People who clean workshops, garages, machines and paths need a corded, handheld electric air blower. It must shift dust, chips and dry leaves, reach into corners, and leave painted surfaces unmarked when its end touches them. With the same nozzle, and a bag sold separately, it should also pick up light dust. One hand holds it and starts it. Longer jobs must not need a constant squeeze. Parts that wear must be replaceable from outside with a screwdriver, and a repairer must be able to change the cord without opening the air side.

It is used indoors and in dry weather outdoors, at 0 to 40 °C, and draws in dusty air. It is double insulated, without an earth, and plugs into CEE 7 sockets.

The maker is an ordinary power-tool firm. It has machining, sheet-metal work, die casting, stamping, plastic and rubber moulding, painting, electronics assembly and assembly lines, and the usual suppliers of motors, gears, bearings, switches and fasteners.

| Target | Limit |
|---|---|
| Yearly volume | 100,000 |
| Supply | 230 V, 50 Hz |
| Rated input | at most 650 W |
| Jet speed at the nozzle's tip | at least 55 m/s |
| Speed setting | stepless, down to 70 % of full speed or lower |
| Running time without a rest | 10 minutes |
| Mass without cord | at most 1.6 kg |
| Any piece when stowed, cord aside | within 350 × 240 × 200 mm |
| Tip ahead of the index finger | at least 300 mm |
| Width of the tip | at most 35 mm |
| Room for gloved fingers | at least 30 × 80 mm |
| Fitting and removing the nozzle | by hand, without tools |
| Openings, nozzle on or off | no 6 mm rod reaches moving or live parts |
| Pull on the cord | 100 N, none of it on the terminals |

---

### What the jet asks of the fan

A 55 m/s jet needs ½ × 1.2 × 55² = 1.8 kPa at the tip, before losses. I choose a bought 550 W universal motor at 13,000 rpm with a radial fan on its shaft. The current is 550 / 230 = 2.4 A.

The front vanes reach 57 mm radius, so their tips run at 1,361 rad/s × 0.057 m = 78 m/s. I estimate 4.0 kPa from them. The nozzle's 22.5 mm tip bore gives 398 mm², the narrowest place in the main air path. An estimated 95 m³/h through it makes 0.0264 / 0.000398 = 66 m/s.

The impeller's disc is 130 mm across. Its rim runs at 88.5 m/s, which puts about 0.84 × 1,360 × 88.5² = 9 MPa at the bore. The vanes weigh about as much as the disc, so I reckon with 20 MPa. Moist PA6-GF30 breaks near 100 MPa at 23 °C; weld lines, heat, fatigue and the faster run with a blocked nozzle eat into that, so a hot overspeed test is due.

### Main choices

| Question | Chosen | Alternative, and why it loses |
|---|---|---|
| Fan support | Overhung on the motor shaft | A third bearing in the inlet: a 19 mm bearing in a 2 mm wall covers (23 / 34.8)² = 44 % of the bore |
| Motor cooling | Vanes on the fan's back | A separate fan cools even with the nozzle blocked, but adds a piece and blows warm air out of the drum beside the fingers |
| Motor shell | One round cup, closed by the fan casing's rear half | Two shells split along the shaft cut through both bearing seats |
| Speed control | Triac firing later in each half cycle | A rheostat: 1 A across a 50 V drop already heats the handle with 50 W; the triac makes about 2 W |
| Nozzle | Soft cone in a hard ring | One hard moulding saves a piece, but its tip marks paint |

### Cooling against the main fan

Air enters the cup's end through fourteen 3 mm slots, passes the windings and leaves through four curved slots round the hub. The back vanes draw it. They must outdo the front vanes, or a blocked nozzle would drive air back through the motor. They therefore reach 64.5 mm radius and raise an estimated 4.3 kPa. That margin is small and only estimated, so the winding has a thermal fuse. The motor's airflow with the nozzle blocked must be measured; if it reverses, the front vanes need shortening.

### Keeping the rotor in line

The front 608 bearing is pressed into the casing's rear half. A tapered tongue on the motor housing centres that half. The rear 626 sits in a rubber boot, whose ridge is squeezed 0.4 mm and takes up end play. Both bearings are shielded, since the cooling air is unfiltered. The 608 has C3 play, because both its rings are pressed.

The fan is moulded round an aluminium sleeve. The nut clamps sleeve and bearing metal to metal, so no plastic relaxes under preload. The hub clears the casing by 1.5 mm. The fan is balanced on the sleeve's bore to G6.3, which needs a balancing machine.

### The grip and what it hides

A loop handle joins the drum at both ends. The opening is 37 mm deep at the trigger's hook and about 90 mm long. One half of the loop belongs to the motor housing. The cover comes off by itself, so the cord can be changed with the fan casing closed. Three screws enter from the inlet side. The other three lie behind the fan casing, so they are driven from the motor's side.

The switch is rated 4 A, has two poles and has a lock button. The speed board lies in the front leg; the diac and timing capacitor that fire its triac are not drawn. Louvres in the rear leg let in air that passes the triac's heat sink on its way to the motor. A clamp kinks the cord between two ribs.

Each carbon brush lies behind a slotted cap, 2.6 mm below its boss's rim. The brush spring pushes the holder outward, and warm, moist nylon can lose its press fit. A circlip therefore meets two lands within 0.3 mm of travel.

### One coupling, two ends

Inlet and outlet have the same 39.8 mm spigot, so one nozzle blows or sucks. Two 4 mm pins in the ring enter slots and turn 28°. A soft bead, 0.3 mm tight on the spigot, seals and holds the twist.

### Pieces and processes

At 100,000 a year, moulds and a progressive die are justified.

| Piece | Material | Process and what it asks |
|---|---|---|
| Motor housing | PA6-GF30 V0 | Injection, drawn along the shaft; two slides for the brush bosses |
| Handle cover | PA6-GF30 V0 | Injection; no undercuts |
| Inner volute half | PA6-GF30 V0 | Injection; bearing seat and collar in one tool half |
| Outer volute half | ABS | Injection; two slides for the inlet's slots |
| Impeller | PA6-GF30 | Injection round the sleeve, then balanced; drafted vanes |
| Hub sleeve | Aluminium 6061-T6 | Turned, reamed, broached |
| Nozzle | TPE, 80 Shore A | Injection over a long core; split outside for the beads |
| Nozzle ring | PA6 | Injection; halves meet at the pins |
| Speed wheel | Acetal | Injection; ribs along the draw |
| Cord clamp | PA6-GF30 V0 | Injection; flat parting |
| Cord guard | TPE | Injection over a core pin |
| Rear boot | NBR | Pressed; parted on its rim |
| Heat sink | Aluminium 1050-H14 | Stamped; bend radius of one thickness |
| Speed board | FR4 | Etched, drilled, soldered |

Bought: motor, bearings, brush sets with holders and clips, circlips, switch, potentiometer, triac, capacitor, cord with plug, nuts, washer and screws. Eighteen of the screws form their own thread in plastic.

### Order of assembly

1. Press in the brush holders and fit their circlips through the empty cup.
2. Fit the stator and hook its leads on the brush guides.
3. Lay in switch, capacitor, speed board with wheel, guard and cord; wire and clamp.
4. Press the 608 into the inner half by its outer ring. Back its inner ring and press in the rotor, which already carries the rear bearing and boot.
5. Slide this unit into the housing; four screws.
6. Fit fan, washer and nut, then the outer half; four screws.
7. Fit brushes and caps.
8. Fit the handle cover; six screws.
9. Snap the nozzle into its ring and twist it on.

### Check against the brief

| Target | Verdict |
|---|---|
| 100,000 a year | Moulds: met, one shift's 2,000 h leaves 72 s a shot for 2.5 mm walls; assembly and balancing times are still to be worked out |
| 230 V, 50 Hz, double insulated | Designed for it; insulation to be tested |
| Input ≤ 650 W | Met: 550 W |
| Jet speed | To be tested; estimate 66 m/s |
| Speed range | To be tested; estimate 8,000 of 13,000 rpm, 62 % |
| 10 minutes' running | To be tested at 40 °C in dusty air |
| Mass ≤ 1.6 kg | Met: 1.40 kg, with the motor's share estimated |
| Stowed size ≤ 350 × 240 × 200 mm | Met: body 291 × 210 × 175 mm, nozzle 246 mm long |
| Reach ≥ 300 mm | Met: about 360 mm |
| Tip width ≤ 35 mm | Met: 28.1 mm |
| Finger room ≥ 30 × 80 mm | Met: 37 × 90 mm |
| Fitting the nozzle by hand | To be tested; estimate 0.7 to 1.6 N·m to twist |
| 6 mm rod | **Missed** at the outlet, where the guard's gaps reach 7 mm; the inlet's are 4.9 mm. Before release the outlet needs four evenly spaced blades instead of three, which leave (34.8 − 4 × 2.4) / 5 = 5.0 mm and cost a little flow; the model still has three blades |
| Cord pull | To be tested |
| Dust into the bag | To be tested; the bag and its ring for the outlet aren't drawn |
| Unmarked paint | To be tested with the TPE tip |

Trade-offs I accept, save the second and third, which stay open:

- The slim tip and the inlet grille hold the flow to about 95 m³/h, which is modest for 550 W.
- The sleeve's slip fit can put the fan 0.012 mm off centre. On 104 g, sleeve included, that is 1.2 g·mm, more than the 0.5 g·mm that the balancing grade leaves. The fan must be balanced on its rotor, before the outer half goes on.
- A warm, moist front bearing pocket may open to about 0.1 mm of clearance. The shaft's shoulder and the boot's preload then hold the bearing only lengthwise; its outer ring can creep and wear the nylon. The pocket needs a moulded-in metal seat.
- The board suits 50 Hz only. At 60 Hz the slow end of the wheel may not fire.

design.py (build123d, millimetres) builds the pieces and their assembly, and ends with product, the parts list, where each made piece names the folder of its shop programs. Its other words: bodies: what moves as one, the first standing still; joins: how the copies of a body hold; joints: a tree, each at 0 in the pose drawn; after: joints that move first; holds_by: the pair that keeps a setting, or hand, or load; flexible: thin and springy; stops: copies that meet at the end of a range; cables: drawn only; order: each copy with the way it comes from, and how far; show: about six seconds of the product at work; stands: false if it is held, hung or bolted down; in_place: wound, tied or threaded where it sits; yearly: how many are made in a year; spec: the ratings, loads, sizes and flows of such a product; turn: leaves its place by turning; tolerances: datums, sizes and fits that matter, by piece. Part 1 of 2:

FILE: design.py
"""Corded handheld air blower, 230 V 550 W.

The large mouldings share the tool's frame: z along the shaft toward the inlet, z = 0 on the volute's seam, the nozzle toward -x.
"""
import math
from functools import cache

from build123d import *


WALL, DRAFT, RIB_DRAFT = 2.5, 1, 0.6
AXIS_HIGH, NOSE_DOWN = 75, 20
LIP_HIGH, REBATE, LIP = 1.8, 1.25, (1.4, 2.35)  # stepped seams, measured in from the skin
PILOT, CLEAR, BOSS = {3.5: 2.9, 3.9: 3.2}, {3.5: 3.8, 3.9: 4.3}, {3.5: 7, 3.9: 7.8}  # for thread-forming screws

# Volute
DISC_AT, DISC_R, DISC_H, DISC_EDGE = (4.5, 2), 76.5, 26, 13
DUCT_Y, DUCT_R, DUCT_END = 71, 25.5, -95
SCROLL = [(-66, 71, 11), (-45, 77.5, 12.5), (-22, 83.5, 14), (0, 86, 16), (20, 86.5, 18.5), (40, 87.5, 21), (58, 90.5, 23), (75, 94, 24.5), (90, 96.5, 25.5)]  # angle, radius, height
SCALLOP_R, SCALLOP_OUT = 15, 1.5
DISC_SCALLOPS, SCROLL_SCALLOPS = range(162, 211, 12), range(-12, 31, 14)  # their angles
LUGS, LUG_D, LUG_OUTER, LUG_INNER, LUG_FLARE = [(61, 68), (-66, 41.5), (-53, -55.5), (64, -58)], 9, 4, 10, 22
PANELS, PANEL_R, SPOKE, GROOVE, GROOVE_DEEP = 5, (26, 56.5), 5, 2, 0.7
LABEL_AT, LABEL = (-45, 77), (86, 24)
SPIGOT_D, SPIGOT_L = 39.8, 20  # inlet and outlet take the same nozzle
COLLAR_R, COLLAR_H = 25, 2.5
INLET_Z = DISC_H + COLLAR_H
GRILLE_Z, GRILLE_RINGS, BAR = 26.5, (6.8, 13.5), 1.8
BLADE_PITCH, BLADE_T = 9.2, 2.4  # finger guard in the outlet
PIN_D, PIN_AT, TWIST = 4, 8.5, 28  # bayonet

# Nozzle and ring, along z from the outlet's shoulder
RING_D, RING_FROM, RING_TO = 50, 0.5, 16
NECK_D, BEAD_D, BEAD_TO, SEAL, KEY_W = 45, 46.2, 4, 0.3, 3.6  # the nozzle is of 80 Shore A, so that its bead goes on by hand
NOZZLE_D, NOZZLE_L, TIP_D, TIP_BEAD = 49, 246, 26.5, 2.5

# Motor
DRUM_R, DRUM_TOP, DRUM_FLOOR, TAIL_R, TAIL_END = 44.5, -42, -77, 36, -126
DENT_Y, DENT_W, DENT_TOP = 21.5, 9, -101  # two dents in the cup's end carry the stator's bosses
REGISTER = (DRUM_R - WALL + 0.15, DRUM_R - 1.2, DRUM_R - 1.7)  # the drum's tapered tongue sets the bearings in line: bore, root, tip
TIES, TIE_R, TIE_FIRST, TIE_SEAT = 4, 38.5, 45, -27
STATOR_D, STATOR_FLATS, STATOR_BORE, STACK_TOP, STACK, COIL, STATOR_SCREW_Y = 62, 52, 35, -52, 30, 11, 26
STACK_END = STACK_TOP - STACK
AIR_GAP, COMMUTATOR_D, BRUSH_Z = 0.4, 23, -105
FRONT_BEARING, REAR_BEARING = (8, 22, 7), (6, 19, 6)  # 608 and 626: bore, outside, width
BOOT_WALL, BOOT_FLANGE, BOOT_STRETCH, BOOT_TIGHT, BOOT_RIDGE = 2, 1, 0.1, 0.05, 1.4  # the wall as fitted; the ridge is squeezed 0.4
HUB_NOSE = -DISC_H  # where the impeller's sleeve bears on the front bearing
FRONT_Z, REAR_Z = HUB_NOSE - FRONT_BEARING[2], -121.5
SHAFT_TIGHT, SEAT_TIGHT, SEAT_BAND = 0.006, 0.08, 0.07  # k5 journals; press fits in the mouldings, and their plus or minus
HUB_HOLE, COOLING_R = 19.5, 18
VENTS, VENT_R, VENT_W = (0, 18, -18, 36, -36, 56, -56), (17, 25), 3
LEAD_NOTCH, LEAD_NOTCH_W = 115, 8  # where the leads, and the air that cools the triac, pass from the handle into the drum
CARBON, CARBON_L, BRUSH_L, BRUSH_CAP_T = (5, 8), 12, 21.6, 0.6
BRUSH_R = math.sqrt(COMMUTATOR_D**2 - CARBON[0] ** 2) / 2 + BRUSH_L  # the brush's outer end
BRUSH_PLATE, GUIDE_D, GUIDE_L, CLIP_AT, CLIP_R, CLIP_T = (6.5, 9.5), 12.5, 19, -15.2, 6.2, 1.6  # along z from the guide's outer end
HOLDER_D, HOLDER_FLAT, HOLDER_IN, HOLDER_OUT, HOLDER_FLANGE = 17, 7.8, -11, 8.5, (19, 1.2)
HOLDER_TOP = HOLDER_OUT + HOLDER_FLANGE[1]
GUIDE_R = BRUSH_R - BRUSH_CAP_T
BRUSH_BOSS_D, BRUSH_BOSS_R = 23, GUIDE_R + HOLDER_TOP + 0.5  # the boss stands proud of holder and cap
CAP_THREAD, CAP_PITCH, CAP_L = 12, 1, 7

# A circlip DIN 471 17 x 1 inside the cup stops each brush holder outward, against two lands
CIRCLIP_AT, CIRCLIP_SLOT, CIRCLIP_PLAY, LAND_Y, LAND_W = -3, 1.1, 0.3, 9.7, 2
CIRCLIP_T = 1  # ring thickness
CIRCLIP_LUG = 3.8  # height of the lugs, across the ring
CIRCLIP_B = 2.3  # ring's width opposite the gap
CIRCLIP_HOLE = 1.7  # plier holes
CIRCLIP_WIDE = 3.4  # width of a lug, along the ring
CIRCLIP_GROOVE = 16.2  # groove diameter
CIRCLIP_GAP = 3.3  # gap between the lugs, fitted

# Impeller
IMPELLER_R, IMPELLER_Z, VANES, VANE_T, VANE_TOP, VANE_LOW, EYE_R = 65, -5, 10, 1.8, 19, -21.5, 20
FRONT_VANE_R, BACK_VANE_R = 57, 64.5  # 4.0 and 4.3 kPa at 13,000 rpm, so the motor gets its air even with the nozzle shut
HUB_D, HUB_TOP, HUB_SHORT, FLATS, SHAFT_END = 17, 4, 1.5, 6.1, 15  # the mould shuts on the sleeve's bare ends
SLEEVE_D, SLEEVE_SEAT, SLEEVE_STEP, SLEEVE_EDGE, SLEEVE_PLAY = 12, 23, 0.8, 0.3, 0.01  # H7 on h6

# Handle, about its own seam. Rows: outer rail x, y; inner rail x, y
HANDLE_Z, HANDLE_FULL = -56, 0.8
HANDLE = [
    (-30, 20, -6, 25, 14), (-33.5, 48, -7.5, 47, 14), (-27, 73, -2, 68, 14.5), (-15.5, 94.5, 4.5, 80, 15),
    (-1.5, 110.5, 11, 87.5, 15.5), (14, 124.5, 17.5, 91, 16), (29, 133, 23, 92, 16), (42, 135.5, 27.5, 91, 16),
    (52, 130.5, 32, 89, 16), (60, 121, 37.5, 85.5, 15.5), (72, 112.5, 46, 79, 15.5), (89, 99.5, 59, 66.5, 16),
    (106, 82, 75, 53, 16), (119.5, 62, 89, 43.5, 15.5), (128, 44.5, 97, 38.5, 15), (130.5, 30, 101, 34.5, 15),
    (126.5, 16, 101, 29.5, 14.5), (113.5, 5.5, 95, 23.5, 14.5), (92, -7, 79, 14.5, 14), (63, -20, 55, 4, 14), (26, -28, 22, -3, 14),
]
GRIP_LINE = [(62, 126), (55.5, 113), (56, 104), (62, 97.5), (82, 81.5), (94, 69.5), (103, 57), (110, 52), (118, 51), (130, 53)]
GRIP_LINE_W, GRIP_LINE_DEEP = 1, 0.4
HANDLE_SCREWS, HANDLE_BOSS_TOP, SCREW_SEAT, WELL_D = [(4, 98), (78, 75.5), (113, 45.5)], 8, 10.5, 7.4
LEG_SCREWS, LEG_BOSS_END, LEG_SEAT = [(-22.5, 50), (86, 4), (60, -7.5)], -1, -3.5  # behind the volute, so driven from the motor's side
LOUVRES, LOUVRE, LOUVRE_PITCH, LOUVRES_AT = 4, (12, 2.2), 4.6, Pos(102.5, 14) * Rot(0, 0, 35)  # the handle's air inlet, far from live parts
COVER_LIFT, COVER_WAY = 14.5, 50  # the cover lifts this far behind the volute, and then slides off the drum

# Controls, from the trigger's mouth: x along the grip, y the way it is pulled
SWITCH = Pos(35, 84.5) * Rot(0, 0, -37)
TRIGGER_L, TRIGGER_W, TRIGGER_TRAVEL = 24, 13, 6
BUTTON_AT, BUTTON_D, BUTTON_DISH, BUTTON_TOP, BUTTON_TRAVEL = (-1, 13.5), 7, 13.8, 18.5, 3
WHEEL_AT, WHEEL_D, WHEEL_W, WHEEL_TEETH, WHEEL_TURN = (-24.2, 23), 26, 7, 36, 250
WHEEL_WAY, WHEEL_SLOT, POCKET, POCKET_FLOOR, POCKET_BACK = 156, (21, 8), (26, 12), 10.3, 8.3  # the wheel stands in a pocket for the thumb

# Switch and speed control inside the handle
SWITCH_AT, SWITCH_SIZE, STEM_AT, STEM = (7, 19), (32, 22, 16), 2, (12, 9)
SWITCH_FRONT, SWITCH_BACK, SWITCH_END = SWITCH_AT[1] - SWITCH_SIZE[1] / 2, SWITCH_AT[1] + SWITCH_SIZE[1] / 2, SWITCH_AT[0] - SWITCH_SIZE[0] / 2
MAINS_TERMINALS, LOAD_TERMINALS = (12, 19), [(11, -1.8), (11, 1.8)]  # x on its back; y and z on its end
CAPACITOR_AT, CAPACITOR = (29.5, 20), (6, 13, 12)
SWITCH_RIBS = [((-7, 2), (-7, 34)), ((16, 2), (16, 34)), ((-11, 28.5), (-6, 28.5)), ((15, 20), (34.5, 20)), ((29.5, 9), (29.5, 31))]
RIB_GAP = 3  # the ribs stop short of the seam, for the leads and the air
BOARD = [(-30, 18.5), (-31.7, 23.5), (-29.7, 28.2), (-24.7, 30.5), (-19.5, 29), (-12.5, 26.5), (-12.5, 9), (-13.5, 6), (-18.5, 2), (-23, -4.5), (-25.5, -12), (-26, -20),
         (-25.3, -31), (-23, -41), (-19.2, -52), (-34, -56), (-38.3, -43), (-41, -30), (-42.1, -18), (-41.4, -6), (-39.8, 5), (-38.3, 12), (-28, 12), (-26.5, 13.5), (-26.5, 16.3)]
BOARD_Z, BOARD_T, BOARD_REST, BOARD_PEGS, PEG_D = -8, 1.6, (-21, 21.5), [(-35.8, 9), (-28.3, -51.5)], 2
BOARD_TOP = BOARD_Z + BOARD_T
BOARD_BOSS, BOARD_BOSS_D = tuple((SWITCH.inverse() * Pos(*HANDLE_SCREWS[0])).position)[:2], 8  # the front screw's boss passes through it
BOARD_WIRES = [(-20.5, 4.8), (-33.5, 0)]  # from the switch, to the motor
STOP_R, STOP_FROM, STOP_RIB = (5.6, 7.4), 270, 20  # a lug on the wheel meets an arc in the cover, which spares the potentiometer's stops
SHROUD_R, SHROUD_TOP, WHEEL_WEB = (8, 9.8), 1.2, 2  # a half ring rises into the wheel: its lower bearing, and a wall between thumb and mains
FENCE_R, FENCE_FROM, FENCE_SPAN = (13.8, 15.1), 250, 85  # keeps the leads off the wheel
POT, POT_KEY, POT_PINS, JOURNAL = (15, 6.5), (4.4, 1.2), [(-7.5, -5), (5, 0), (-7.5, 5)], 4  # the key: a D, its diameter and flat
TRIAC_AT, TRIAC_WAY, TRIAC_LEGS = (-34.6, -21), -78, [(0, 2.54), (-4.8, 0), (0, -2.54)]  # TO-220 lying along x, its middle leg bent further out
TRIAC_BODY, TAB_T, TAB_HOLE = 3.8, 1.3, 16.66
SINK_T, SINK_FROM, SINK_L, SINK_W, SINK_H = 1, 4.2, 24, 14.2, 12.5

# The cord's way out, along x
CORD = Pos(136, 25.5) * Rot(0, 0, -25)
CORD_D, CORD_COLLAR_R, GUARD_NECK, GUARD_FLANGE, GUARD_L = 6.4, 11.5, 12, 16, 42
CLAMP_X, CLAMP_PITCH, CLAMP_T, CLAMP_Z = -20, 13.5, 4, 1.7
CLAMP_TOOTH, CLAMP_RIBS, CLAMP_RIB_TOP = 1.5, 5, -2.4  # the tooth kinks the cord between two ribs, and pinches it to 4.2
PLUG_D, PLUG_NOSE, PLUG_DEEP, PLUG_BODY, PLUG_SLEEVE, PLUG_L = 38.5, 36.8, 17.5, 38, 24, 122  # CEE 7/17

UP = (Align.CENTER, Align.CENTER, Align.MIN)


def polar(r, angle):
    return r * math.cos(math.radians(angle)), r * math.sin(math.radians(angle))


def lean(height, draft=DRAFT):
    return abs(height) * math.tan(math.radians(draft))


def post(d, root, tip, draft=RIB_DRAFT):
    """A drafted round along z, d across at its tip."""
    return Solid.make_cone(d / 2 + lean(tip - root, draft), d / 2, abs(tip - root), Plane((0, 0, root), z_dir=(0, 0, tip - root)))


def pin(d, z0, z1):
    return Solid.make_cylinder(d / 2, abs(z1 - z0), Plane((0, 0, min(z0, z1))))


def pilot(screw, mouth, floor):
    """The cored hole for a thread-forming screw."""
    return post(PILOT[screw] - 2 * lean(mouth - floor, RIB_DRAFT), mouth, floor)


def block(length, width, root, tip, draft=RIB_DRAFT):
    """A drafted block along z, length x width at its tip."""
    more = 2 * lean(tip - root, draft)
    base = Face.make_rect(length + more, width + more, Plane((0, 0, root), x_dir=(1, 0, 0), z_dir=(0, 0, tip - root)))
    return Solid.extrude_taper(base, (0, 0, tip - root), draft)


def rib(a, b, root, tip, thick=1.3):
    run = Vector(b) - Vector(a)
    return Location(Vector(a) + run / 2, math.degrees(math.atan2(run.Y, run.X))) * block(run.length, thick, root, tip)


def sector(radii, start, span, root, tip):
    """A drafted piece of a ring along z, at its sizes at its tip."""
    with BuildPart() as part:
        with BuildSketch(Plane.XY.offset(tip)):
            Circle(radii[1])
            Circle(radii[0], mode=Mode.SUBTRACT)
            Polygon((0, 0), *[polar(2 * radii[1], start + k * span / 3) for k in range(4)], align=None, mode=Mode.INTERSECT)
        extrude(amount=root - tip, taper=-RIB_DRAFT)
    return part.part


def turned(profile, rounds=()):
    """A profile of (radius, z) revolved about z; rounds lists (corner, radius)."""
    with BuildPart() as part:
        with BuildSketch(Plane.XZ) as section:
            Polygon(*profile, align=None)
            for corner, radius in rounds:
                fillet(section.vertices().sort_by_distance(profile[corner])[0], radius)
        revolve(axis=Axis.Z)
    return part.part


def finer(rows, steps=3):
    """Rows at finer steps, on smooth curves through the given ones."""
    rows = [[2 * a - b for a, b in zip(*rows[:2])], *rows, [2 * b - a for a, b in zip(*rows[-2:])]]
    blend = lambda t, a, b, c, d: b + t * (c - a + t * (2 * a - 5 * b + 4 * c - d + t * (3 * (b - c) + d - a))) / 2
    return [[blend(i / steps, *v) for v in zip(*rows[k:k + 4])] for k in range(len(rows) - 3) for i in range(steps)] + [rows[-2]]


def arched(rows, inset, full):
    """A loft of drafted arches from a left rail to a right rail, sunk by inset. full: 0.55 is round, 1 nearly square."""
    rows, sections = finer(rows), []
    for before, row, after in zip([rows[0], *rows], rows, [*rows[1:], rows[-1]]):
        feet = []
        for k, side in ((0, 1), (2, -1)):
            way = Vector(after[k] - before[k], after[k + 1] - before[k + 1]).normalized()
            feet.append(Vector(row[k], row[k + 1], -1) + Vector(way.Y, -way.X) * side * inset)
        middle, rise = (feet[0] + feet[1]) / 2, Vector(0, 0, row[4] - inset + 1)
        sides = [Edge.make_bezier(p, p + (rise + (middle - p).normalized() * lean(rise.Z)) * full, middle + rise + (p - middle) * full, middle + rise) for p in feet]
        sections.append(Wire([*sides, Edge.make_line(*feet)]))
    return Solid.make_loft(sections)


def seam(body, inset, high):
    """The body's outline on its seam, sunk by inset, as a slab on z = 0."""
    face = body(inset).faces().filter_by(Plane.XY).sort_by(Axis.Z)[0]
    return Solid.extrude(face, (0, 0, high))


def lip(body):
    """The tongue of the far half, which stands in the near half's rebate."""
    return seam(body, LIP[0], LIP_HIGH) - seam(body, LIP[1], LIP_HIGH)


# Volute

OUTLET = Pos(DUCT_END, DUCT_Y) * Rot(0, -90, 0)  # z runs out along the nozzle
SPIGOT_BORE = SPIGOT_D - 2 * WALL
TIE_SCREWS = [polar(TIE_R, TIE_FIRST + k * 360 / TIES) for k in range(TIES)]


@cache
def volute(inset):
    """One side of the casing, solid: a round disc, and a scroll that grows out of it into the duct."""
    rows = [(x, DUCT_Y + DUCT_R, x, DUCT_Y - DUCT_R, DUCT_R) for x in range(-100, 0, 20)]
    rows += [(*polar(r, angle), *polar(r - 2 * high, angle), high) for angle, r, high in SCROLL[::-1]]
    shoulder = [(0, 3), (DUCT_R - 1.5 - inset, -0.5), (DUCT_R + 2.5 - inset, -4), (32, -4), (32, 15), (0, 15)]
    with BuildPart() as body:
        with BuildSketch(Plane.XY.offset(-2)), Locations(DISC_AT):
            Circle(DISC_R - inset)
        extrude(amount=DISC_H + 2 - inset, taper=1.5)
        fillet(body.edges().sort_by(Axis.Z)[-1], DISC_EDGE - inset)
        add(arched(rows, inset, 0.555))
        add(OUTLET * Pos(0, 0, -inset) * turned(shoulder), mode=Mode.SUBTRACT)
        split(bisect_by=Plane.XY)
    return body.part


def scallop(high):
    return turned([(0, -1), (SCALLOP_R, -1), (SCALLOP_R - lean(high, 2), high), (0, high)], [(2, DISC_EDGE)])


def outlet_bore():
    r = SPIGOT_BORE / 2
    return OUTLET * turned([(0, -4.5), (r + 3, -4.5), (r, 0), (r - 0.3, SPIGOT_L + 2), (0, SPIGOT_L + 4)])


def outlet_guard():
    # Three blades across the outlet keep a finger from the impeller when the nozzle is off
    return [rib((DUCT_END - 0.5, DUCT_Y + y), (DUCT_END - 5.8, DUCT_Y + y), math.sqrt((SPIGOT_BORE / 2 + 1.2) ** 2 - y**2), 0, BLADE_T) for y in (-BLADE_PITCH, 0, BLADE_PITCH)]


def outlet_slots(side):
    """Two ways in along the seam, and this half's locking slot, whose end stops the ring's pin."""
    r = SPIGOT_D / 2
    end = r * math.sin(math.radians(TWIST) + math.asin(PIN_D / 2 / r))
    with BuildPart() as slots:
        with Locations(*[(DUCT_END - PIN_AT - 5, DUCT_Y + way * (r - 1)) for way in (1, -1)]):
            add(block(10.4 + PIN_D, 6, -1, PIN_D / 2 + 0.3, 3))
        with Locations((DUCT_END - PIN_AT, DUCT_Y + side * (r - 3))):
            add(block(PIN_D + 0.2, 11, -1, end, 3))
    return slots.part


@cache
def lug_plate():
    """A lug about its screw; its flanks flare toward the casing, along -x."""
    tangent, long = polar(LUG_D / 2 + 0.2, 90 - LUG_FLARE), 13
    foot = (-long, tangent[1] + lean(long + tangent[0], LUG_FLARE))
    with BuildPart() as plate:
        with BuildSketch(Plane.XY.offset(-1)):
            with BuildLine():
                Polyline(tangent, foot, (foot[0], -foot[1]), (tangent[0], -tangent[1]))
                ThreePointArc((tangent[0], -tangent[1]), (LUG_D / 2 + 0.2, 0), tangent)
            make_face()
        extrude(amount=LUG_OUTER + 1, dir=(0, 0, 1), taper=DRAFT)
    return plate.part


def volute_half(side):
    """What both halves share, drawn above the seam."""
    r = SPIGOT_D / 2
    with BuildPart() as half:
        add(volute(0))
        with Locations(DISC_AT), Locations(*[Rot(0, 0, angle) * Pos(DISC_R + SCALLOP_OUT - SCALLOP_R, 0) for angle in DISC_SCALLOPS]):
            add(scallop(DISC_H - 3))
        for angle in SCROLL_SCALLOPS:
            _, rim, high = min(finer(SCROLL, 20), key=lambda row: abs(row[0] - angle))
            with Locations(polar(rim + SCALLOP_OUT - SCALLOP_R, angle)):
                add(scallop(high - 1.5))
        for x, y in LUGS:
            lug = Location((x, y, 0), math.degrees(math.atan2(y, x)))
            add(lug * lug_plate())
            if side < 0:
                add([lug * post(LUG_D - 0.4, 1, LUG_INNER), lug * rib((0, 0), (-12, 0), 1, LUG_INNER - 0.5, 2.5)])
        add(OUTLET * turned([(0, -1.5), (r, -1.5), (r, 0), (r - 0.3, SPIGOT_L - 1.5), (r - 1.2, SPIGOT_L - 0.2), (0, SPIGOT_L + 1.5)]))
        split(bisect_by=Plane.XY)
        add(volute(WALL), mode=Mode.SUBTRACT)
        add(outlet_slots(side), mode=Mode.SUBTRACT)
    return half.part


def inlet_bore():
    r, top = SPIGOT_BORE / 2, INLET_Z + SPIGOT_L
    return turned([(0, DISC_H - 4), (r + 8, DISC_H - 4), (r + 2, GRILLE_Z), (r, GRILLE_Z), (r + lean(top - GRILLE_Z, RIB_DRAFT), top + 1), (0, top + 1)])


def inlet_slot():
    """One L-shaped bayonet slot, run out along x."""
    low, high, top = INLET_Z + PIN_AT - PIN_D / 2 - 0.2, INLET_Z + PIN_AT + PIN_D / 2 + 0.1, INLET_Z + SPIGOT_L + 0.5
    with BuildPart() as slot:
        with BuildSketch(Plane.YZ.offset(12)):
            Polygon((-6, low), (10, low), (10, top), (3.5, top), (3.5, high + 0.3), (-6, high), align=None)
        extrude(amount=10)
    return slot.part

def make_outer_half():
    r = SPIGOT_D / 2
    with BuildSketch() as panels:
        Circle(PANEL_R[1])
        Circle(PANEL_R[0], mode=Mode.SUBTRACT)
        with PolarLocations(PANEL_R[1] / 2 + 5, PANELS, 90):
            Rectangle(PANEL_R[1], SPOKE, mode=Mode.SUBTRACT)
    islands = [offset(panel, -GROOVE, kind=Kind.INTERSECTION).face() for panel in panels.faces()]
    with BuildPart() as label:
        with BuildSketch(Plane.XY.offset(10)), Locations(LABEL_AT):
            RectangleRounded(*LABEL, 3)
        extrude(amount=DISC_H, taper=-3)
        add(volute(GROOVE_DEEP), mode=Mode.SUBTRACT)
    with BuildPart() as half:
        add(volute_half(1))
        add(seam(volute, REBATE, LIP_HIGH + 0.2), mode=Mode.SUBTRACT)
        add(outlet_bore(), mode=Mode.SUBTRACT)
        add(outlet_guard())
        add(label.part, mode=Mode.SUBTRACT)
        with BuildSketch(Plane.XY.offset(DISC_H)):
            add(panels.sketch)
            add([island.fillet_2d(3, island.vertices()) for island in islands], mode=Mode.SUBTRACT)
        extrude(amount=-GROOVE_DEEP, mode=Mode.SUBTRACT)
        top = INLET_Z + SPIGOT_L
        add(turned([(0, DISC_H - 1), (COLLAR_R, DISC_H - 1), (COLLAR_R - 0.2, INLET_Z), (r, INLET_Z), (r - 0.3, top), (0, top)], [(2, 1.2), (4, 0.8)]))
        add(inlet_bore(), mode=Mode.SUBTRACT)
        with BuildSketch(Plane.XY.offset(GRILLE_Z)):
            for ring in GRILLE_RINGS[::-1]:
                Circle(ring + BAR / 2)
                Circle(ring - BAR / 2, mode=Mode.SUBTRACT)
            Rectangle(SPIGOT_BORE + 1, BAR)
            Rectangle(BAR, SPIGOT_BORE + 1)
        extrude(amount=WALL)
        with PolarLocations(0, 2, angular_range=180):
            add(rib((-COLLAR_R + 1, 0), (COLLAR_R - 1, 0), GRILLE_Z, GRILLE_Z - WALL, BAR - 0.2))  # the crossbars are twice as deep
        with PolarLocations(0, 2):
            add(inlet_slot(), mode=Mode.SUBTRACT)
        with Locations(*LUGS):
            add(post(CLEAR[3.9], LUG_OUTER + 1, 0), mode=Mode.SUBTRACT)
            add(post(8, LUG_OUTER + 12, LUG_OUTER, 3), mode=Mode.SUBTRACT)  # room for the head
    return half.part


def tie_boss(root):
    """A boss on the drum's wall, for a screw between the inner half and the motor housing."""
    return Pos(TIE_R, 0) * post(BOSS[3.9], root, DRUM_TOP).fuse(rib((0, 0), (DRUM_R - TIE_R - 1.6, 0), root, DRUM_TOP, 5.5))


def register(more=0):
    (bore, root, tip), top = REGISTER, DRUM_TOP + LIP_HIGH + more
    return turned([(bore - 2 * more, DRUM_TOP), (root + more / 3, DRUM_TOP), (tip, top), (bore - 2 * more, top)])


def bearing_seat(d, floor, mouth):
    """The pocket for a bearing or its boot, with a lead-in."""
    return turned([(0, floor), (d / 2, floor), (d / 2, mouth + math.copysign(0.8, floor - mouth)), (d / 2 + 0.5, mouth), (0, mouth)])


def head_wells():
    """The housing screws' heads lie below the wall that the back vanes sweep."""
    return [Pos(*at) * post(7.9, -DISC_H + WALL + 1, TIE_SEAT, 2) for at in TIE_SCREWS]


def make_inner_half():
    root = -DISC_H + 1
    with BuildPart() as half:
        add(mirror(volute_half(-1), Plane.XY, mode=Mode.PRIVATE))
        add(lip(volute))
        add(outlet_bore(), mode=Mode.SUBTRACT)
        add(mirror(outlet_guard(), Plane.XY, mode=Mode.PRIVATE))
        with Locations(*LUGS):
            add(pilot(3.9, 0, -LUG_INNER - 0.5), mode=Mode.SUBTRACT)
        add(turned([(DRUM_R - WALL - 0.3, root), (DRUM_R, root), (DRUM_R - 0.2, DRUM_TOP), (DRUM_R - WALL - 0.1, DRUM_TOP)]))  # collar for the motor housing
        add(post(FRONT_BEARING[1] + 2 * WALL, root, FRONT_Z - 0.8))
        with PolarLocations(0, TIES, TIE_FIRST):
            add([tie_boss(root), Pos(TIE_R, 0) * post(11.3, root, TIE_SEAT - 2)])
            add(rib((12.5, 0), (TIE_R - 3, 0), root, FRONT_Z))
            add(Pos(TIE_R, 0) * post(CLEAR[3.9] - 0.2, DRUM_TOP, TIE_SEAT), mode=Mode.SUBTRACT)
        add(head_wells(), mode=Mode.SUBTRACT)
        add(register(0.15), mode=Mode.SUBTRACT)
        add(bearing_seat(FRONT_BEARING[1] - SEAT_TIGHT, HUB_NOSE, FRONT_Z - 0.8), mode=Mode.SUBTRACT)
        with BuildSketch(Plane.XY.offset(-DISC_H)):
            Circle(HUB_HOLE / 2)
            with PolarLocations(0, 4):
                SlotArc(Edge.make_circle(COOLING_R, start_angle=-25, end_angle=25), 6)  # the impeller draws the motor's cooling air through these
        extrude(amount=WALL, mode=Mode.SUBTRACT)
    return half.part


def make_impeller():
    """Radial vanes on both sides of the disc keep it flat at speed. The back ones draw the motor's cooling air, and reach further so that they always outdo the front ones."""
    face, hub, bore, nose, top = IMPELLER_Z + WALL, HUB_D / 2, SLEEVE_D / 2, HUB_NOSE + HUB_SHORT, HUB_TOP - HUB_SHORT
    with BuildPart() as vane:
        add([rib((hub - 1, 0), (FRONT_VANE_R, 0), face, VANE_TOP, VANE_T), rib((hub - 1, 0), (BACK_VANE_R, 0), IMPELLER_Z, VANE_LOW, VANE_T)])
        with BuildSketch(Plane.XZ):
            Polygon((0, top - 0.5), (hub + 1.5, top - 0.5), (EYE_R, VANE_TOP + 1), (0, VANE_TOP + 1), align=None)  # the eye
            Polygon((BACK_VANE_R - 6, VANE_LOW - 1), (IMPELLER_R + 1, VANE_LOW - 1), (IMPELLER_R + 1, VANE_LOW + 6.5), align=None)  # clears the casing's round corner
        extrude(amount=VANE_T, both=True, mode=Mode.SUBTRACT)
    with BuildPart() as impeller:
        add(turned([(bore, nose), (hub - 0.3, nose), (hub, IMPELLER_Z), (IMPELLER_R, IMPELLER_Z), (IMPELLER_R - 0.1, face), (hub, face), (hub - 0.1, top), (bore, top)]))
        with PolarLocations(0, VANES):
            add(vane.part)
    return impeller.part


def make_hub_sleeve():
    """Knurled and moulded into the impeller. Its reamed bore centres it, two flats drive it, and the nut clamps it to the bearing, metal to metal."""
    r, bore, edge, seat = SLEEVE_D / 2, FRONT_BEARING[0] / 2, SLEEVE_EDGE, HUB_NOSE + SLEEVE_SEAT
    with BuildPart() as sleeve:
        add(turned([(bore + edge, HUB_NOSE), (r - edge, HUB_NOSE), (r, HUB_NOSE + edge), (r, HUB_TOP - edge), (r - edge, HUB_TOP), (FLATS / 2, HUB_TOP),
                    (FLATS / 2, seat + SLEEVE_STEP + 0.3), (bore - 0.1, seat + SLEEVE_STEP), (bore - 0.1, seat), (bore, seat), (bore, HUB_NOSE + edge)]))
        with BuildSketch(Plane.XY.offset(seat)):
            Circle(bore)
            Rectangle(FLATS, SLEEVE_D, mode=Mode.INTERSECT)
        extrude(amount=HUB_TOP - seat, mode=Mode.SUBTRACT)
    return sleeve.part


# Nozzle

def nozzle_bore():
    r = SPIGOT_D / 2
    bead = [(r + 0.1, 1.8), (r - SEAL, 3.2), (r - SEAL, 3.6), (r, 5)]  # grips the spigot, closes the gap and holds the twist
    return [(r + 0.3, RING_FROM), *bead, (r - 0.25, SPIGOT_L), (r - 0.6, 62), (TIP_D / 2 - 2, NOZZLE_L)]


def make_nozzle():
    neck, tip, shoulder = NECK_D / 2, TIP_D / 2, RING_TO + 0.2
    skin = [(tip + 0.8, NOZZLE_L - 0.1), (tip + 0.8, NOZZLE_L - TIP_BEAD), (tip, NOZZLE_L - TIP_BEAD - 0.3), (NOZZLE_D / 2, shoulder + 0.1), (neck, shoulder),
            (neck, BEAD_TO), (BEAD_D / 2, BEAD_TO - 0.1), (BEAD_D / 2, BEAD_TO - 1.2), (neck - 0.3, RING_FROM + 0.1)]
    with BuildPart() as nozzle:
        add(turned(skin + nozzle_bore(), [(0, 1), (1, 0.6), (3, 0.6)]))
        with BuildSketch(Plane.XZ):
            SlotOverall(2 * PIN_AT + PIN_D, KEY_W, rotation=90)  # the ring's pins and keys fill these
        extrude(amount=NECK_D, both=True, mode=Mode.SUBTRACT)
    return nozzle.part


def make_ring():
    r, bore, step = RING_D / 2, NECK_D / 2 + 0.05, BEAD_TO + 0.05
    with BuildPart() as ring:
        add(turned([(r, RING_FROM), (r - 0.2, RING_TO), (bore + 0.6, RING_TO), (bore + 0.1, RING_TO - 1.5), (bore, PIN_AT), (bore + 0.05, step),
                    (BEAD_D / 2 + 0.1, step), (BEAD_D / 2 + 0.15, RING_FROM)], [(1, 0.6)]))
        with BuildSketch(Plane.XZ.offset(SPIGOT_BORE / 2), Plane.XZ.offset(-bore - 1)), Locations((0, PIN_AT)):
            Circle(PIN_D / 2)  # bayonet pins
        extrude(amount=bore + 1 - SPIGOT_BORE / 2)
        with PolarLocations(0, 2, 90):
            add(rib((SPIGOT_D / 2 + 0.2, 0), (bore + 1, 0), PIN_AT - 0.5, RING_FROM, KEY_W))  # a key backs each pin
    return ring.part


# Handle and motor housing

ALONG_CORD = CORD * Rot(0, 90, 0)


@cache
def handle(inset):
    """One side of the handle, solid, with the collar for the cord."""
    r = CORD_COLLAR_R - inset
    with BuildPart() as body:
        add(arched(HANDLE, inset, HANDLE_FULL))
        add(ALONG_CORD * turned([(0, -18), (r, -18), (r, -0.3 - inset), (0, 0.3 - inset)], [(2, 3 - inset)]))
        split(bisect_by=Plane.XY)
    return body.part


AT_WHEEL = SWITCH * Location((*WHEEL_AT, 0), WHEEL_WAY)  # x runs out through the wheel's slot


def pocket_back():
    return AT_WHEEL * Pos(POCKET_BACK + 5, 0) * block(10, POCKET[0] + 3, 17, 0)


def handle_openings():
    """Notches in the seam, for the trigger, the speed wheel and the cord guard."""
    with BuildPart() as wheel:
        with Locations((POCKET_FLOOR + 4.3, 0)):
            add(block(8, POCKET[0] - 0.5, -0.5, POCKET[1] / 2, 2))
        fillet(wheel.faces().sort_by(Axis.Z)[-1].edges().filter_by(Axis.X), 5)
        with Locations((POCKET_BACK, 0)):
            add(block(6, WHEEL_SLOT[0], -0.5, WHEEL_SLOT[1] / 2, 2))
    return [SWITCH * Pos(0, 3) * block(TRIGGER_L + 0.8, 10, -0.5, TRIGGER_W / 2 + 0.4, 3), AT_WHEEL * wheel.part,
            ALONG_CORD * turned([(0, -4), (GUARD_NECK / 2, -4), (GUARD_NECK / 2, 1.5), (0, 2)])]


@cache
def handle_half():
    """What both halves share, drawn above the seam."""
    with BuildPart() as grip_line:
        with BuildSketch():
            with BuildLine():
                Spline(*GRIP_LINE)
            trace(line_width=GRIP_LINE_W)
        extrude(amount=20, dir=(0, 0, 1))
        add(handle(GRIP_LINE_DEEP), mode=Mode.SUBTRACT)
    with BuildPart() as ribs:
        add([rib(a, b, 17, RIB_GAP) for a, b in SWITCH_RIBS])
        for at, (length, width, high) in ((SWITCH_AT, SWITCH_SIZE), (CAPACITOR_AT, CAPACITOR)):
            with Locations(at):
                add(block(length + 0.2, width + 0.2, 0, high / 2 + 0.1), mode=Mode.SUBTRACT)
    with BuildPart() as half:
        add(handle(0))
        add(grip_line.part, mode=Mode.SUBTRACT)
        with BuildSketch(), Locations(SWITCH * Pos(0, 4.5)):
            RectangleRounded(TRIGGER_L + 6, 9, 1.5)  # the trigger's shroud
        extrude(amount=TRIGGER_W / 2 + 2.7, taper=2)
        add(handle(WALL) - SWITCH * ribs.part - pocket_back(), mode=Mode.SUBTRACT)
    return half.part


def drum_room():
    return post(2 * DRUM_R + 0.2, -1, 17)


def button_hole():
    r = BUTTON_D / 2 + 0.3
    return SWITCH * Pos(*BUTTON_AT) * turned([(0, 9), (r, 9), (r, BUTTON_DISH), (r + 3, BUTTON_DISH + 3), (0, BUTTON_DISH + 3)])


def make_handle_cover():
    with BuildPart() as bosses:
        with Locations(*HANDLE_SCREWS):
            add(post(WELL_D + 3.4, 17, HANDLE_BOSS_TOP))
        with Locations(*LEG_SCREWS):
            add(post(BOSS[3.5], 17, LEG_BOSS_END))
        with Locations(SWITCH):
            with Locations(WHEEL_AT):
                add([post(JOURNAL + 3, 17, WHEEL_W / 2 + 0.3), sector(STOP_R, STOP_FROM + STOP_RIB, 360 - WHEEL_TURN - STOP_RIB, 17, WHEEL_W / 2 + 0.5),
                     sector(FENCE_R, FENCE_FROM, FENCE_SPAN, 17, -RIB_GAP)])
            with Locations(*BOARD_PEGS):
                add(post(3.8, 17, BOARD_TOP))  # these hold the board down
        add(handle(REBATE).fuse(Solid.make_box(200, 200, 12, Plane((-50, -50, -12)))), mode=Mode.INTERSECT)
    with BuildPart() as cover:
        add(handle_half())
        add(seam(handle, REBATE, LIP_HIGH + 0.2), mode=Mode.SUBTRACT)
        add(bosses.part)
        add(handle_openings(), mode=Mode.SUBTRACT)
        add([drum_room(), button_hole()], mode=Mode.SUBTRACT)
        with Locations(*HANDLE_SCREWS):
            add(post(WELL_D, 17, SCREW_SEAT, 3), mode=Mode.SUBTRACT)
            add(pin(CLEAR[3.5], HANDLE_BOSS_TOP, SCREW_SEAT), mode=Mode.SUBTRACT)
        with Locations(*LEG_SCREWS):
            add(pilot(3.5, LEG_BOSS_END, 11), mode=Mode.SUBTRACT)
        add(SWITCH * Pos(*WHEEL_AT) * pin(JOURNAL + 0.3, 0, 12), mode=Mode.SUBTRACT)
    return cover.part


BRUSH_WAYS = [Rot(0, 0, angle) * Pos(0, 0, BRUSH_Z) * Rot(0, 90, 0) * Rot(0, 0, 90) for angle in (0, 180)]  # z runs outward, y along the shaft
STATOR_SCREWS = [(0, STATOR_SCREW_Y), (0, -STATOR_SCREW_Y)]


def cup(inset):
    """The motor cup, solid: widest on the handle's seam. Sunk by inset, it is a core that draws toward the volute."""
    drum, tail, floor, end = DRUM_R - inset, TAIL_R - inset, DRUM_FLOOR + inset, TAIL_END + inset
    mouth = [(drum + 0.1, DRUM_TOP + 3), (0, DRUM_TOP + 3)] if inset else [(drum, HANDLE_Z), (drum - 0.2, DRUM_TOP), (0, DRUM_TOP)]
    with BuildPart() as body:
        add(turned([(0, end), (tail - 0.8, end), (tail, floor), (drum - 0.4, floor), *mouth], [(1, 6 - inset), (3, 3.5 - inset)]))
        with BuildSketch(Plane.XY.offset(TAIL_END - 1)), PolarLocations(DENT_Y + 15, 2, 90):
            SlotOverall(31 + 2 * inset, DENT_W + 1 + 2 * inset)
        extrude(amount=DENT_TOP + inset - TAIL_END + 1, taper=DRAFT, mode=Mode.SUBTRACT)
    return body.part


def holder_seat(length, more=0):
    """The holder's body, from its flange inward along -z; a flat lines the brush up with the commutator."""
    with BuildPart() as seat:
        with BuildSketch():
            Circle(HOLDER_D / 2 + more)
            with Locations((0, HOLDER_FLAT + more + 2)):
                Rectangle(HOLDER_D, 4, mode=Mode.SUBTRACT)
        extrude(amount=-length)
    return seat.part


def brush_bore():
    """The holder is pressed in up to its flange, which lies in a counterbore; a circlip inside the cup keeps it there."""
    shoulder = GUIDE_R + HOLDER_OUT
    return (Pos(0, 0, shoulder) * holder_seat(12, -SEAT_TIGHT / 2)).fuse(post(HOLDER_FLANGE[0] + 0.2, BRUSH_BOSS_R, shoulder))


def boss_cores(more=0):
    """Cored from behind, so that the long bosses aren't solid."""
    return [Pos(*at) * post(3.6 + more, DRUM_FLOOR - 1, DRUM_TOP - 18 + more) for at in TIE_SCREWS]


def louvres():
    with BuildPart() as slots:
        with BuildSketch(Plane.XY.offset(-8)), Locations(LOUVRES_AT), GridLocations(LOUVRE_PITCH, 0, LOUVRES, 1):
            SlotOverall(*LOUVRE, rotation=90)
        extrude(amount=-9, taper=DRAFT)
    return slots.part

def make_motor_housing():
    mouth, land = REAR_Z + REAR_BEARING[2] + 0.8, GUIDE_R + CIRCLIP_AT + CIRCLIP_T + CIRCLIP_PLAY
    clamp_screws = [CORD * Pos(CLAMP_X, side * CLAMP_PITCH / 2) for side in (1, -1)]
    within = mirror(handle(REBATE), Plane.XY).fuse(Solid.make_box(200, 200, 10, Plane((-50, -50, 0))))
    with BuildPart() as bosses:
        add(post(2 * DRUM_R + 0.4, -17, 0))  # draft on the drum where the legs hide it
        with Locations(*HANDLE_SCREWS):
            add(post(BOSS[3.5], -17, HANDLE_BOSS_TOP))
        with Locations(*LEG_SCREWS):
            add(post(WELL_D + 3.8, -17, LEG_BOSS_END))
        with Locations(*clamp_screws):
            add(post(BOSS[3.5], -17, CLAMP_Z))
        add([CORD * rib((x, -3.4), (x, 3.4), -17, CLAMP_RIB_TOP, 1.8) for x in (CLAMP_X - CLAMP_RIBS, CLAMP_X + CLAMP_RIBS)])
        with Locations(SWITCH):
            with Locations(*BOARD_PEGS, BOARD_REST):
                add(post(3.6, -17, BOARD_Z))
            with Locations(*BOARD_PEGS):
                add(pin(PEG_D, BOARD_Z, BOARD_TOP - 0.2))
        add(within, mode=Mode.INTERSECT)
    with BuildPart() as shroud:
        add(AT_WHEEL * sector(SHROUD_R, -90, 180, -17, SHROUD_TOP))
        add(within, mode=Mode.INTERSECT)
    with BuildPart() as grip:
        add(mirror(handle_half(), Plane.XY, mode=Mode.PRIVATE))
        add([lip(handle) - post(2 * DRUM_R - 2, -1, 3), seam(handle, LIP[0], LIP_HIGH) & pocket_back()])
        add(bosses.part)
        for opening in handle_openings():
            add([opening, mirror(opening, Plane.XY, mode=Mode.PRIVATE)], mode=Mode.SUBTRACT)
        add(shroud.part)
        with Locations(*HANDLE_SCREWS):
            add(pilot(3.5, HANDLE_BOSS_TOP, -11.5), mode=Mode.SUBTRACT)
        with Locations(*LEG_SCREWS):
            add([post(WELL_D, -17, LEG_SEAT, 1.5), pin(CLEAR[3.5], LEG_SEAT, LEG_BOSS_END)], mode=Mode.SUBTRACT)
        with Locations(*clamp_screws):
            add(pilot(3.5, CLAMP_Z, -11), mode=Mode.SUBTRACT)
        add(louvres(), mode=Mode.SUBTRACT)
    with BuildPart() as seats:
        with PolarLocations(0, TIES, TIE_FIRST):
            add([tie_boss(DRUM_FLOOR + 1), rib((STATOR_D / 2 - 3, 0), (TIE_R - 3, 0), TAIL_END + 1, STACK_TOP - 8, 1.1)])
        add(pin(STATOR_D + 0.05, STACK_END, STACK_TOP), mode=Mode.SUBTRACT)  # the ribs centre the stator and seat it
        with PolarLocations(0, 2, 90):
            add([Pos(STATOR_SCREW_Y, 0) * post(BOSS[3.9], DENT_TOP + 1, STACK_END), rib((STATOR_SCREW_Y, 0), (TAIL_R, 0), DENT_TOP + 1, STACK_END - 1)])
        add(post(REAR_BEARING[1] + 2 * BOOT_WALL + 4, TAIL_END + 1, mouth))
        with PolarLocations(0, 2):
            add([rib((land, y), (TAIL_R, y), TAIL_END + 1, BRUSH_Z + HOLDER_D / 2, LAND_W) for y in (LAND_Y, -LAND_Y)])  # lands for the circlips
    with BuildPart() as housing:
        add(Pos(0, 0, HANDLE_Z) * grip.part)
        add(cup(0))
        with Locations(*BRUSH_WAYS):
            add(post(BRUSH_BOSS_D, TAIL_R - 7, BRUSH_BOSS_R, DRAFT))
        add(cup(WALL) - seats.part, mode=Mode.SUBTRACT)
        add(register())
        with Locations(*BRUSH_WAYS):
            add(brush_bore(), mode=Mode.SUBTRACT)
        add(Rot(0, 0, LEAD_NOTCH) * Pos(DRUM_R - 1.2, 0) * block(4, LEAD_NOTCH_W, DRUM_TOP + 3, HANDLE_Z - 4, 1), mode=Mode.SUBTRACT)
        add(bearing_seat(REAR_BEARING[1] + 2 * BOOT_WALL, TAIL_END + WALL, mouth), mode=Mode.SUBTRACT)
        with Locations(*TIE_SCREWS):
            add(pilot(3.9, DRUM_TOP, DRUM_TOP - 16), mode=Mode.SUBTRACT)
        with Locations(*STATOR_SCREWS):
            add(pilot(3.9, STACK_END, DENT_TOP + WALL), mode=Mode.SUBTRACT)
        add(boss_cores(), mode=Mode.SUBTRACT)
        with BuildSketch(Plane.XY.offset(TAIL_END)):
            for angle in VENTS:
                with PolarLocations(sum(VENT_R) / 2, 2, angle):
                    SlotCenterToCenter(VENT_R[1] - VENT_R[0], VENT_W)
        extrude(amount=WALL, mode=Mode.SUBTRACT)
    return housing.part


def pot_key(play=0):
    """The D in the potentiometer's rotor, which takes the wheel one way round only."""
    with BuildSketch() as key:
        Circle(POT_KEY[0] / 2 - play)
        with Locations((POT_KEY[1] - play + 2, 0)):
            Rectangle(4, POT_KEY[0], mode=Mode.SUBTRACT)
    return key.sketch


def make_speed_wheel():
    r, half, pot_top = WHEEL_D / 2, WHEEL_W / 2, BOARD_TOP + POT[1]
    with BuildPart() as wheel:
        with BuildSketch(Plane.XY.offset(-half)):
            Polygon(*[polar(r - deep, (k + part) * 360 / WHEEL_TEETH) for k in range(WHEEL_TEETH) for part, deep in ((-0.25, 0), (0.25, 0), (0.5, 0.45))], align=None)
        extrude(amount=WHEEL_W, taper=RIB_DRAFT)
        add(post(2 * SHROUD_R[1] + 0.3, -half, half - WHEEL_WEB), mode=Mode.SUBTRACT)  # runs on the shroud
        add([pin(JOURNAL + 1.6, half, pot_top + 0.2), pin(JOURNAL, half, half + 4)])
        chamfer(wheel.edges().sort_by(Axis.Z)[-1], 0.5)
        add(sector(STOP_R, STOP_FROM + 0.3, STOP_RIB - 0.6, half, half + 2.5))
        with BuildSketch(Plane.XY.offset(pot_top + 0.2)):
            add(pot_key(0.2))
        extrude(amount=-4.5, taper=RIB_DRAFT)
        add(post(1.6, half + 4, pot_top + 0.8, 1), mode=Mode.SUBTRACT)
    return wheel.part


AT_TRIAC = Location((*TRIAC_AT, 0), TRIAC_WAY)
BOARD_HOLES = [(Pos(), BOARD_PEGS, PEG_D + 0.2), (Pos(), [BOARD_BOSS], BOARD_BOSS_D), (Pos(), BOARD_WIRES, 1.6),
               (Location((*WHEEL_AT, 0), WHEEL_WAY), POT_PINS, 1.3), (AT_TRIAC, TRIAC_LEGS, 1.1), (AT_TRIAC, [(TAB_HOLE, 0)], 3.5)]


def make_speed_board():
    with BuildPart() as board:
        with BuildSketch():
            Polygon(*BOARD[::-1], align=None)
            for origin, holes, d in BOARD_HOLES:
                with Locations(origin), Locations(*holes):
                    Circle(d / 2, mode=Mode.SUBTRACT)
        extrude(amount=BOARD_T)
    return board.part


def make_heat_sink():
    # A channel between the triac's tab and the board, along the air that the motor draws down the front leg
    with BuildPart() as sink:
        with BuildSketch(Plane.YZ.offset(SINK_FROM)) as section:
            Rectangle(SINK_W, SINK_H, align=(Align.CENTER, Align.MIN))
            with Locations((0, SINK_T)):
                Rectangle(SINK_W - 2 * SINK_T, SINK_H, align=(Align.CENTER, Align.MIN), mode=Mode.SUBTRACT)
            fillet(section.vertices().group_by(Axis.Y)[1], SINK_T)
            fillet(section.vertices().group_by(Axis.Y)[0], 2 * SINK_T)
        extrude(amount=SINK_L)
        add(Pos(TAB_HOLE, 0) * pin(3.2, 0, SINK_T), mode=Mode.SUBTRACT)
    return sink.part


def make_cord_clamp():
    # It has a tooth on each face, and goes in either way up
    with BuildPart() as clamp:
        with BuildSketch():
            SlotCenterToCenter(CLAMP_PITCH, 7.4, rotation=90)
        extrude(amount=CLAMP_T, taper=DRAFT)
        with GridLocations(0, CLAMP_PITCH, 1, 2):
            Hole(CLEAR[3.5] / 2)
        add([block(1.4, 5.2, 0, -CLAMP_TOOTH, 10), block(1.4, 5.2, CLAMP_T, CLAMP_T + CLAMP_TOOTH, 10)])
    return clamp.part


GUARD_BORE = [(CORD_D / 2 + 0.1, GUARD_L), (CORD_D / 2 + 0.6, -5.2)]


def make_cord_guard():
    neck, flange = GUARD_NECK / 2, GUARD_FLANGE / 2
    skin = [(flange, -5.1), (flange, -2.7), (neck, -2.6), (neck, 0.2), (flange, 0.3), (flange, 3), (neck, 4), (CORD_D / 2 + 1.6, GUARD_L - 0.1)]
    return turned(skin + GUARD_BORE, [(5, 1.2), (6, 2), (7, 0.6)])


def make_rear_boot():
    # A rubber cup goes on the rear bearing and slides with it into the pocket; its ridge takes up the end play
    bore, r, high, low = REAR_BEARING[1] / 2 - BOOT_STRETCH, REAR_BEARING[1] / 2 + BOOT_WALL + BOOT_TIGHT, REAR_BEARING[2], -BOOT_FLANGE
    hole = REAR_BEARING[1] / 2 - 2
    mouth = [(r, high), (bore + 0.5, high), (bore, high - 0.8)]
    ridge = [(hole + 0.8, low - BOOT_RIDGE), (hole + 1.3, low - BOOT_RIDGE), (hole + 2.1, low)]
    return turned([(r, low), *mouth, (bore, 0), (hole, 0), (hole, low), *ridge], [(0, 1)])


# Bought pieces

def make_brush_guide():
    """The brass liner of the cartridge holder; the field lead's clip lies in its groove."""
    with BuildPart() as guide:
        add(pin(GUIDE_D, 0, -GUIDE_L))
        with Locations((0, 0, CLIP_AT)):
            add(pin(GUIDE_D + 1, -CLIP_T / 2 - 0.1, CLIP_T / 2 + 0.1) - pin(2 * CLIP_R - CLIP_T, -CLIP_T, CLIP_T), mode=Mode.SUBTRACT)
        Box(CARBON[0] + 0.1, CARBON[1] + 0.1, 2 * GUIDE_L, mode=Mode.SUBTRACT)
    return guide.part


def make_brush_holder():
    with BuildPart() as holder:
        add(Pos(0, 0, HOLDER_OUT) * holder_seat(HOLDER_OUT - HOLDER_IN))
        chamfer(holder.faces().sort_by(Axis.Z)[0].edges(), 0.5)
        add(pin(HOLDER_FLANGE[0], HOLDER_OUT, HOLDER_TOP))
        add([pin(GUIDE_D, HOLDER_IN, 0), pin(CAP_THREAD, 0, HOLDER_TOP)], mode=Mode.SUBTRACT)
        with BuildSketch(Plane.XY.offset(CIRCLIP_AT)):
            Circle(HOLDER_D)
            Circle(CIRCLIP_GROOVE / 2, mode=Mode.SUBTRACT)
        extrude(amount=CIRCLIP_SLOT, mode=Mode.SUBTRACT)
    return holder.part


def make_circlip_ring():
    inner = CIRCLIP_GROOVE / 2  # it sits on the groove's floor
    across = CIRCLIP_GAP / 2 + CIRCLIP_WIDE / 2  # from the middle to a plier hole
    with BuildPart() as ring:
        with BuildSketch() as flat:
            with Locations((0, 0.2 * CIRCLIP_B)):
                Circle(inner + 0.8 * CIRCLIP_B)  # off centre: the ring thins towards its lugs
            with Locations((-across, -0.6 * inner), (across, -0.6 * inner)):
                Rectangle(CIRCLIP_WIDE, inner + CIRCLIP_LUG, align=(Align.CENTER, Align.MAX))
            Circle(inner + CIRCLIP_LUG, mode=Mode.INTERSECT)
            Circle(inner, mode=Mode.SUBTRACT)
            Rectangle(CIRCLIP_GAP, inner + 2 * CIRCLIP_LUG, align=(Align.CENTER, Align.MAX), mode=Mode.SUBTRACT)
            fillet(flat.vertices(), 0.15 * CIRCLIP_B)
            down = math.sqrt((inner + CIRCLIP_LUG - CIRCLIP_HOLE) ** 2 - across**2)
            with Locations((-across, -down), (across, -down)):
                Circle(CIRCLIP_HOLE / 2, mode=Mode.SUBTRACT)  # for the pliers
        extrude(amount=CIRCLIP_T)
    return ring.part


def make_brush_cap():
    with BuildPart() as cap:
        Cylinder(CAP_THREAD / 2, CAP_L, align=UP)
        with Locations((0, 0, CAP_L)):
            Box(CAP_THREAD - 3, 1.6, 4, mode=Mode.SUBTRACT)
    return cap.part


def make_brush_clip():
    """A garter spring, stretched over the guide, with the barrel that is crimped on the field lead."""
    with BuildPart() as clip:
        Torus(CLIP_R, CLIP_T / 2)
        with Locations((CLIP_R + CLIP_T / 2, 2, 0)):
            Cylinder(CLIP_T / 2 + 0.2, 6, rotation=(90, 0, 0))
    return clip.part


def make_stator():
    with BuildPart() as stator:
        with BuildSketch(Plane.XY.offset(STACK_END)):
            Circle(STATOR_D / 2)
            Rectangle(STATOR_FLATS, STATOR_D, mode=Mode.INTERSECT)
            Circle(STATOR_BORE / 2, mode=Mode.SUBTRACT)
            SlotOverall(44, 18, rotation=90, mode=Mode.SUBTRACT)  # gaps between the poles
            with Locations(*STATOR_SCREWS):
                Circle(CLEAR[3.9] / 2, mode=Mode.SUBTRACT)
        extrude(amount=STACK)
    return stator.part


def make_field_coil():
    with BuildPart() as coil:
        add(turned([(19.5, STACK_END - COIL), (25.5, STACK_END - COIL), (25.5, STACK_TOP + COIL), (19.5, STACK_TOP + COIL)], [(k, 2.5) for k in range(4)]))
        split(bisect_by=Plane.YZ.offset(6))
        add(make_stator(), mode=Mode.SUBTRACT)
    return coil.part


def make_rotor():
    core, front, rear, comm = STATOR_BORE / 2 - AIR_GAP, (FRONT_BEARING[0] + SHAFT_TIGHT) / 2, (REAR_BEARING[0] + SHAFT_TIGHT) / 2, COMMUTATOR_D / 2
    rear_top, seat = REAR_Z + REAR_BEARING[2], (FRONT_BEARING[0] - SLEEVE_PLAY) / 2
    with BuildPart() as rotor:
        add(turned([(0, REAR_Z), (rear, REAR_Z), (rear, rear_top), (4.2, rear_top), (4.2, BRUSH_Z - 7), (comm, BRUSH_Z - 7), (comm, BRUSH_Z + 9), (9, BRUSH_Z + 10),
                    (15, STACK_END - 6), (15, STACK_END), (core, STACK_END), (core, STACK_TOP), (15, STACK_TOP), (15, STACK_TOP + 5), (5.2, STACK_TOP + 12),
                    (5.2, FRONT_Z), (front, FRONT_Z), (front, HUB_NOSE - 0.3), (seat, HUB_NOSE - 0.3), (seat, HUB_TOP - 1), (3, HUB_TOP - 1), (3, SHAFT_END), (0, SHAFT_END)]))
        with Locations((0, 0, HUB_NOSE + SLEEVE_SEAT - 0.5)), PolarLocations((FLATS - 0.05) / 2 + 2, 2):
            Box(4, 10, SHAFT_END, align=UP, mode=Mode.SUBTRACT)
        with Locations((0, 0, STACK_END)), PolarLocations(core, 12):
            Box(2.4, 2, STACK, align=UP, mode=Mode.SUBTRACT)
        with Locations((0, 0, BRUSH_Z)), PolarLocations(comm, 24):
            Box(1.4, 0.5, 14, mode=Mode.SUBTRACT)
    return rotor.part


def make_bearing_ring(size, outer):
    bore, outside, width = size
    race = bore + 0.32 * (outside - bore)
    with BuildPart() as ring:
        Cylinder((outside if outer else race) / 2, width, align=UP)
        Hole((race + 0.2 if outer else bore) / 2)
    return ring.part


def make_brush_end():
    """The brush's brass end plate; spring, lead and carbon follow it along z."""
    with BuildPart() as end:
        Box(*BRUSH_PLATE, BRUSH_CAP_T, align=UP)
        fillet(end.edges().filter_by(Axis.Z), 1.5)
        Cylinder(1, BRUSH_CAP_T + 1, align=UP)
    return end.part


def make_brush_spring():
    wire, rise = 0.5, BRUSH_L - CARBON_L - BRUSH_CAP_T - 0.6
    with BuildPart() as spring:
        with BuildLine():
            coil = Helix(rise / 7, rise, CARBON[0] / 2 - 0.55, center=(0, 0, BRUSH_CAP_T + 0.3))
        with BuildSketch(Plane(origin=coil @ 0, z_dir=coil % 0)):
            Circle(wire / 2)
        sweep(is_frenet=True)
    return spring.part


def make_brush_lead():
    return pin(1.2, BRUSH_CAP_T + 1, BRUSH_L - CARBON_L)


def make_brush_carbon():
    with BuildPart() as carbon:
        with Locations((0, 0, BRUSH_L - CARBON_L)):
            Box(*CARBON, CARBON_L, align=UP)
        with Locations((0, 0, BRUSH_R)):
            Cylinder(COMMUTATOR_D / 2, 2 * CARBON[1], rotation=(90, 0, 0), mode=Mode.SUBTRACT)
    return carbon.part
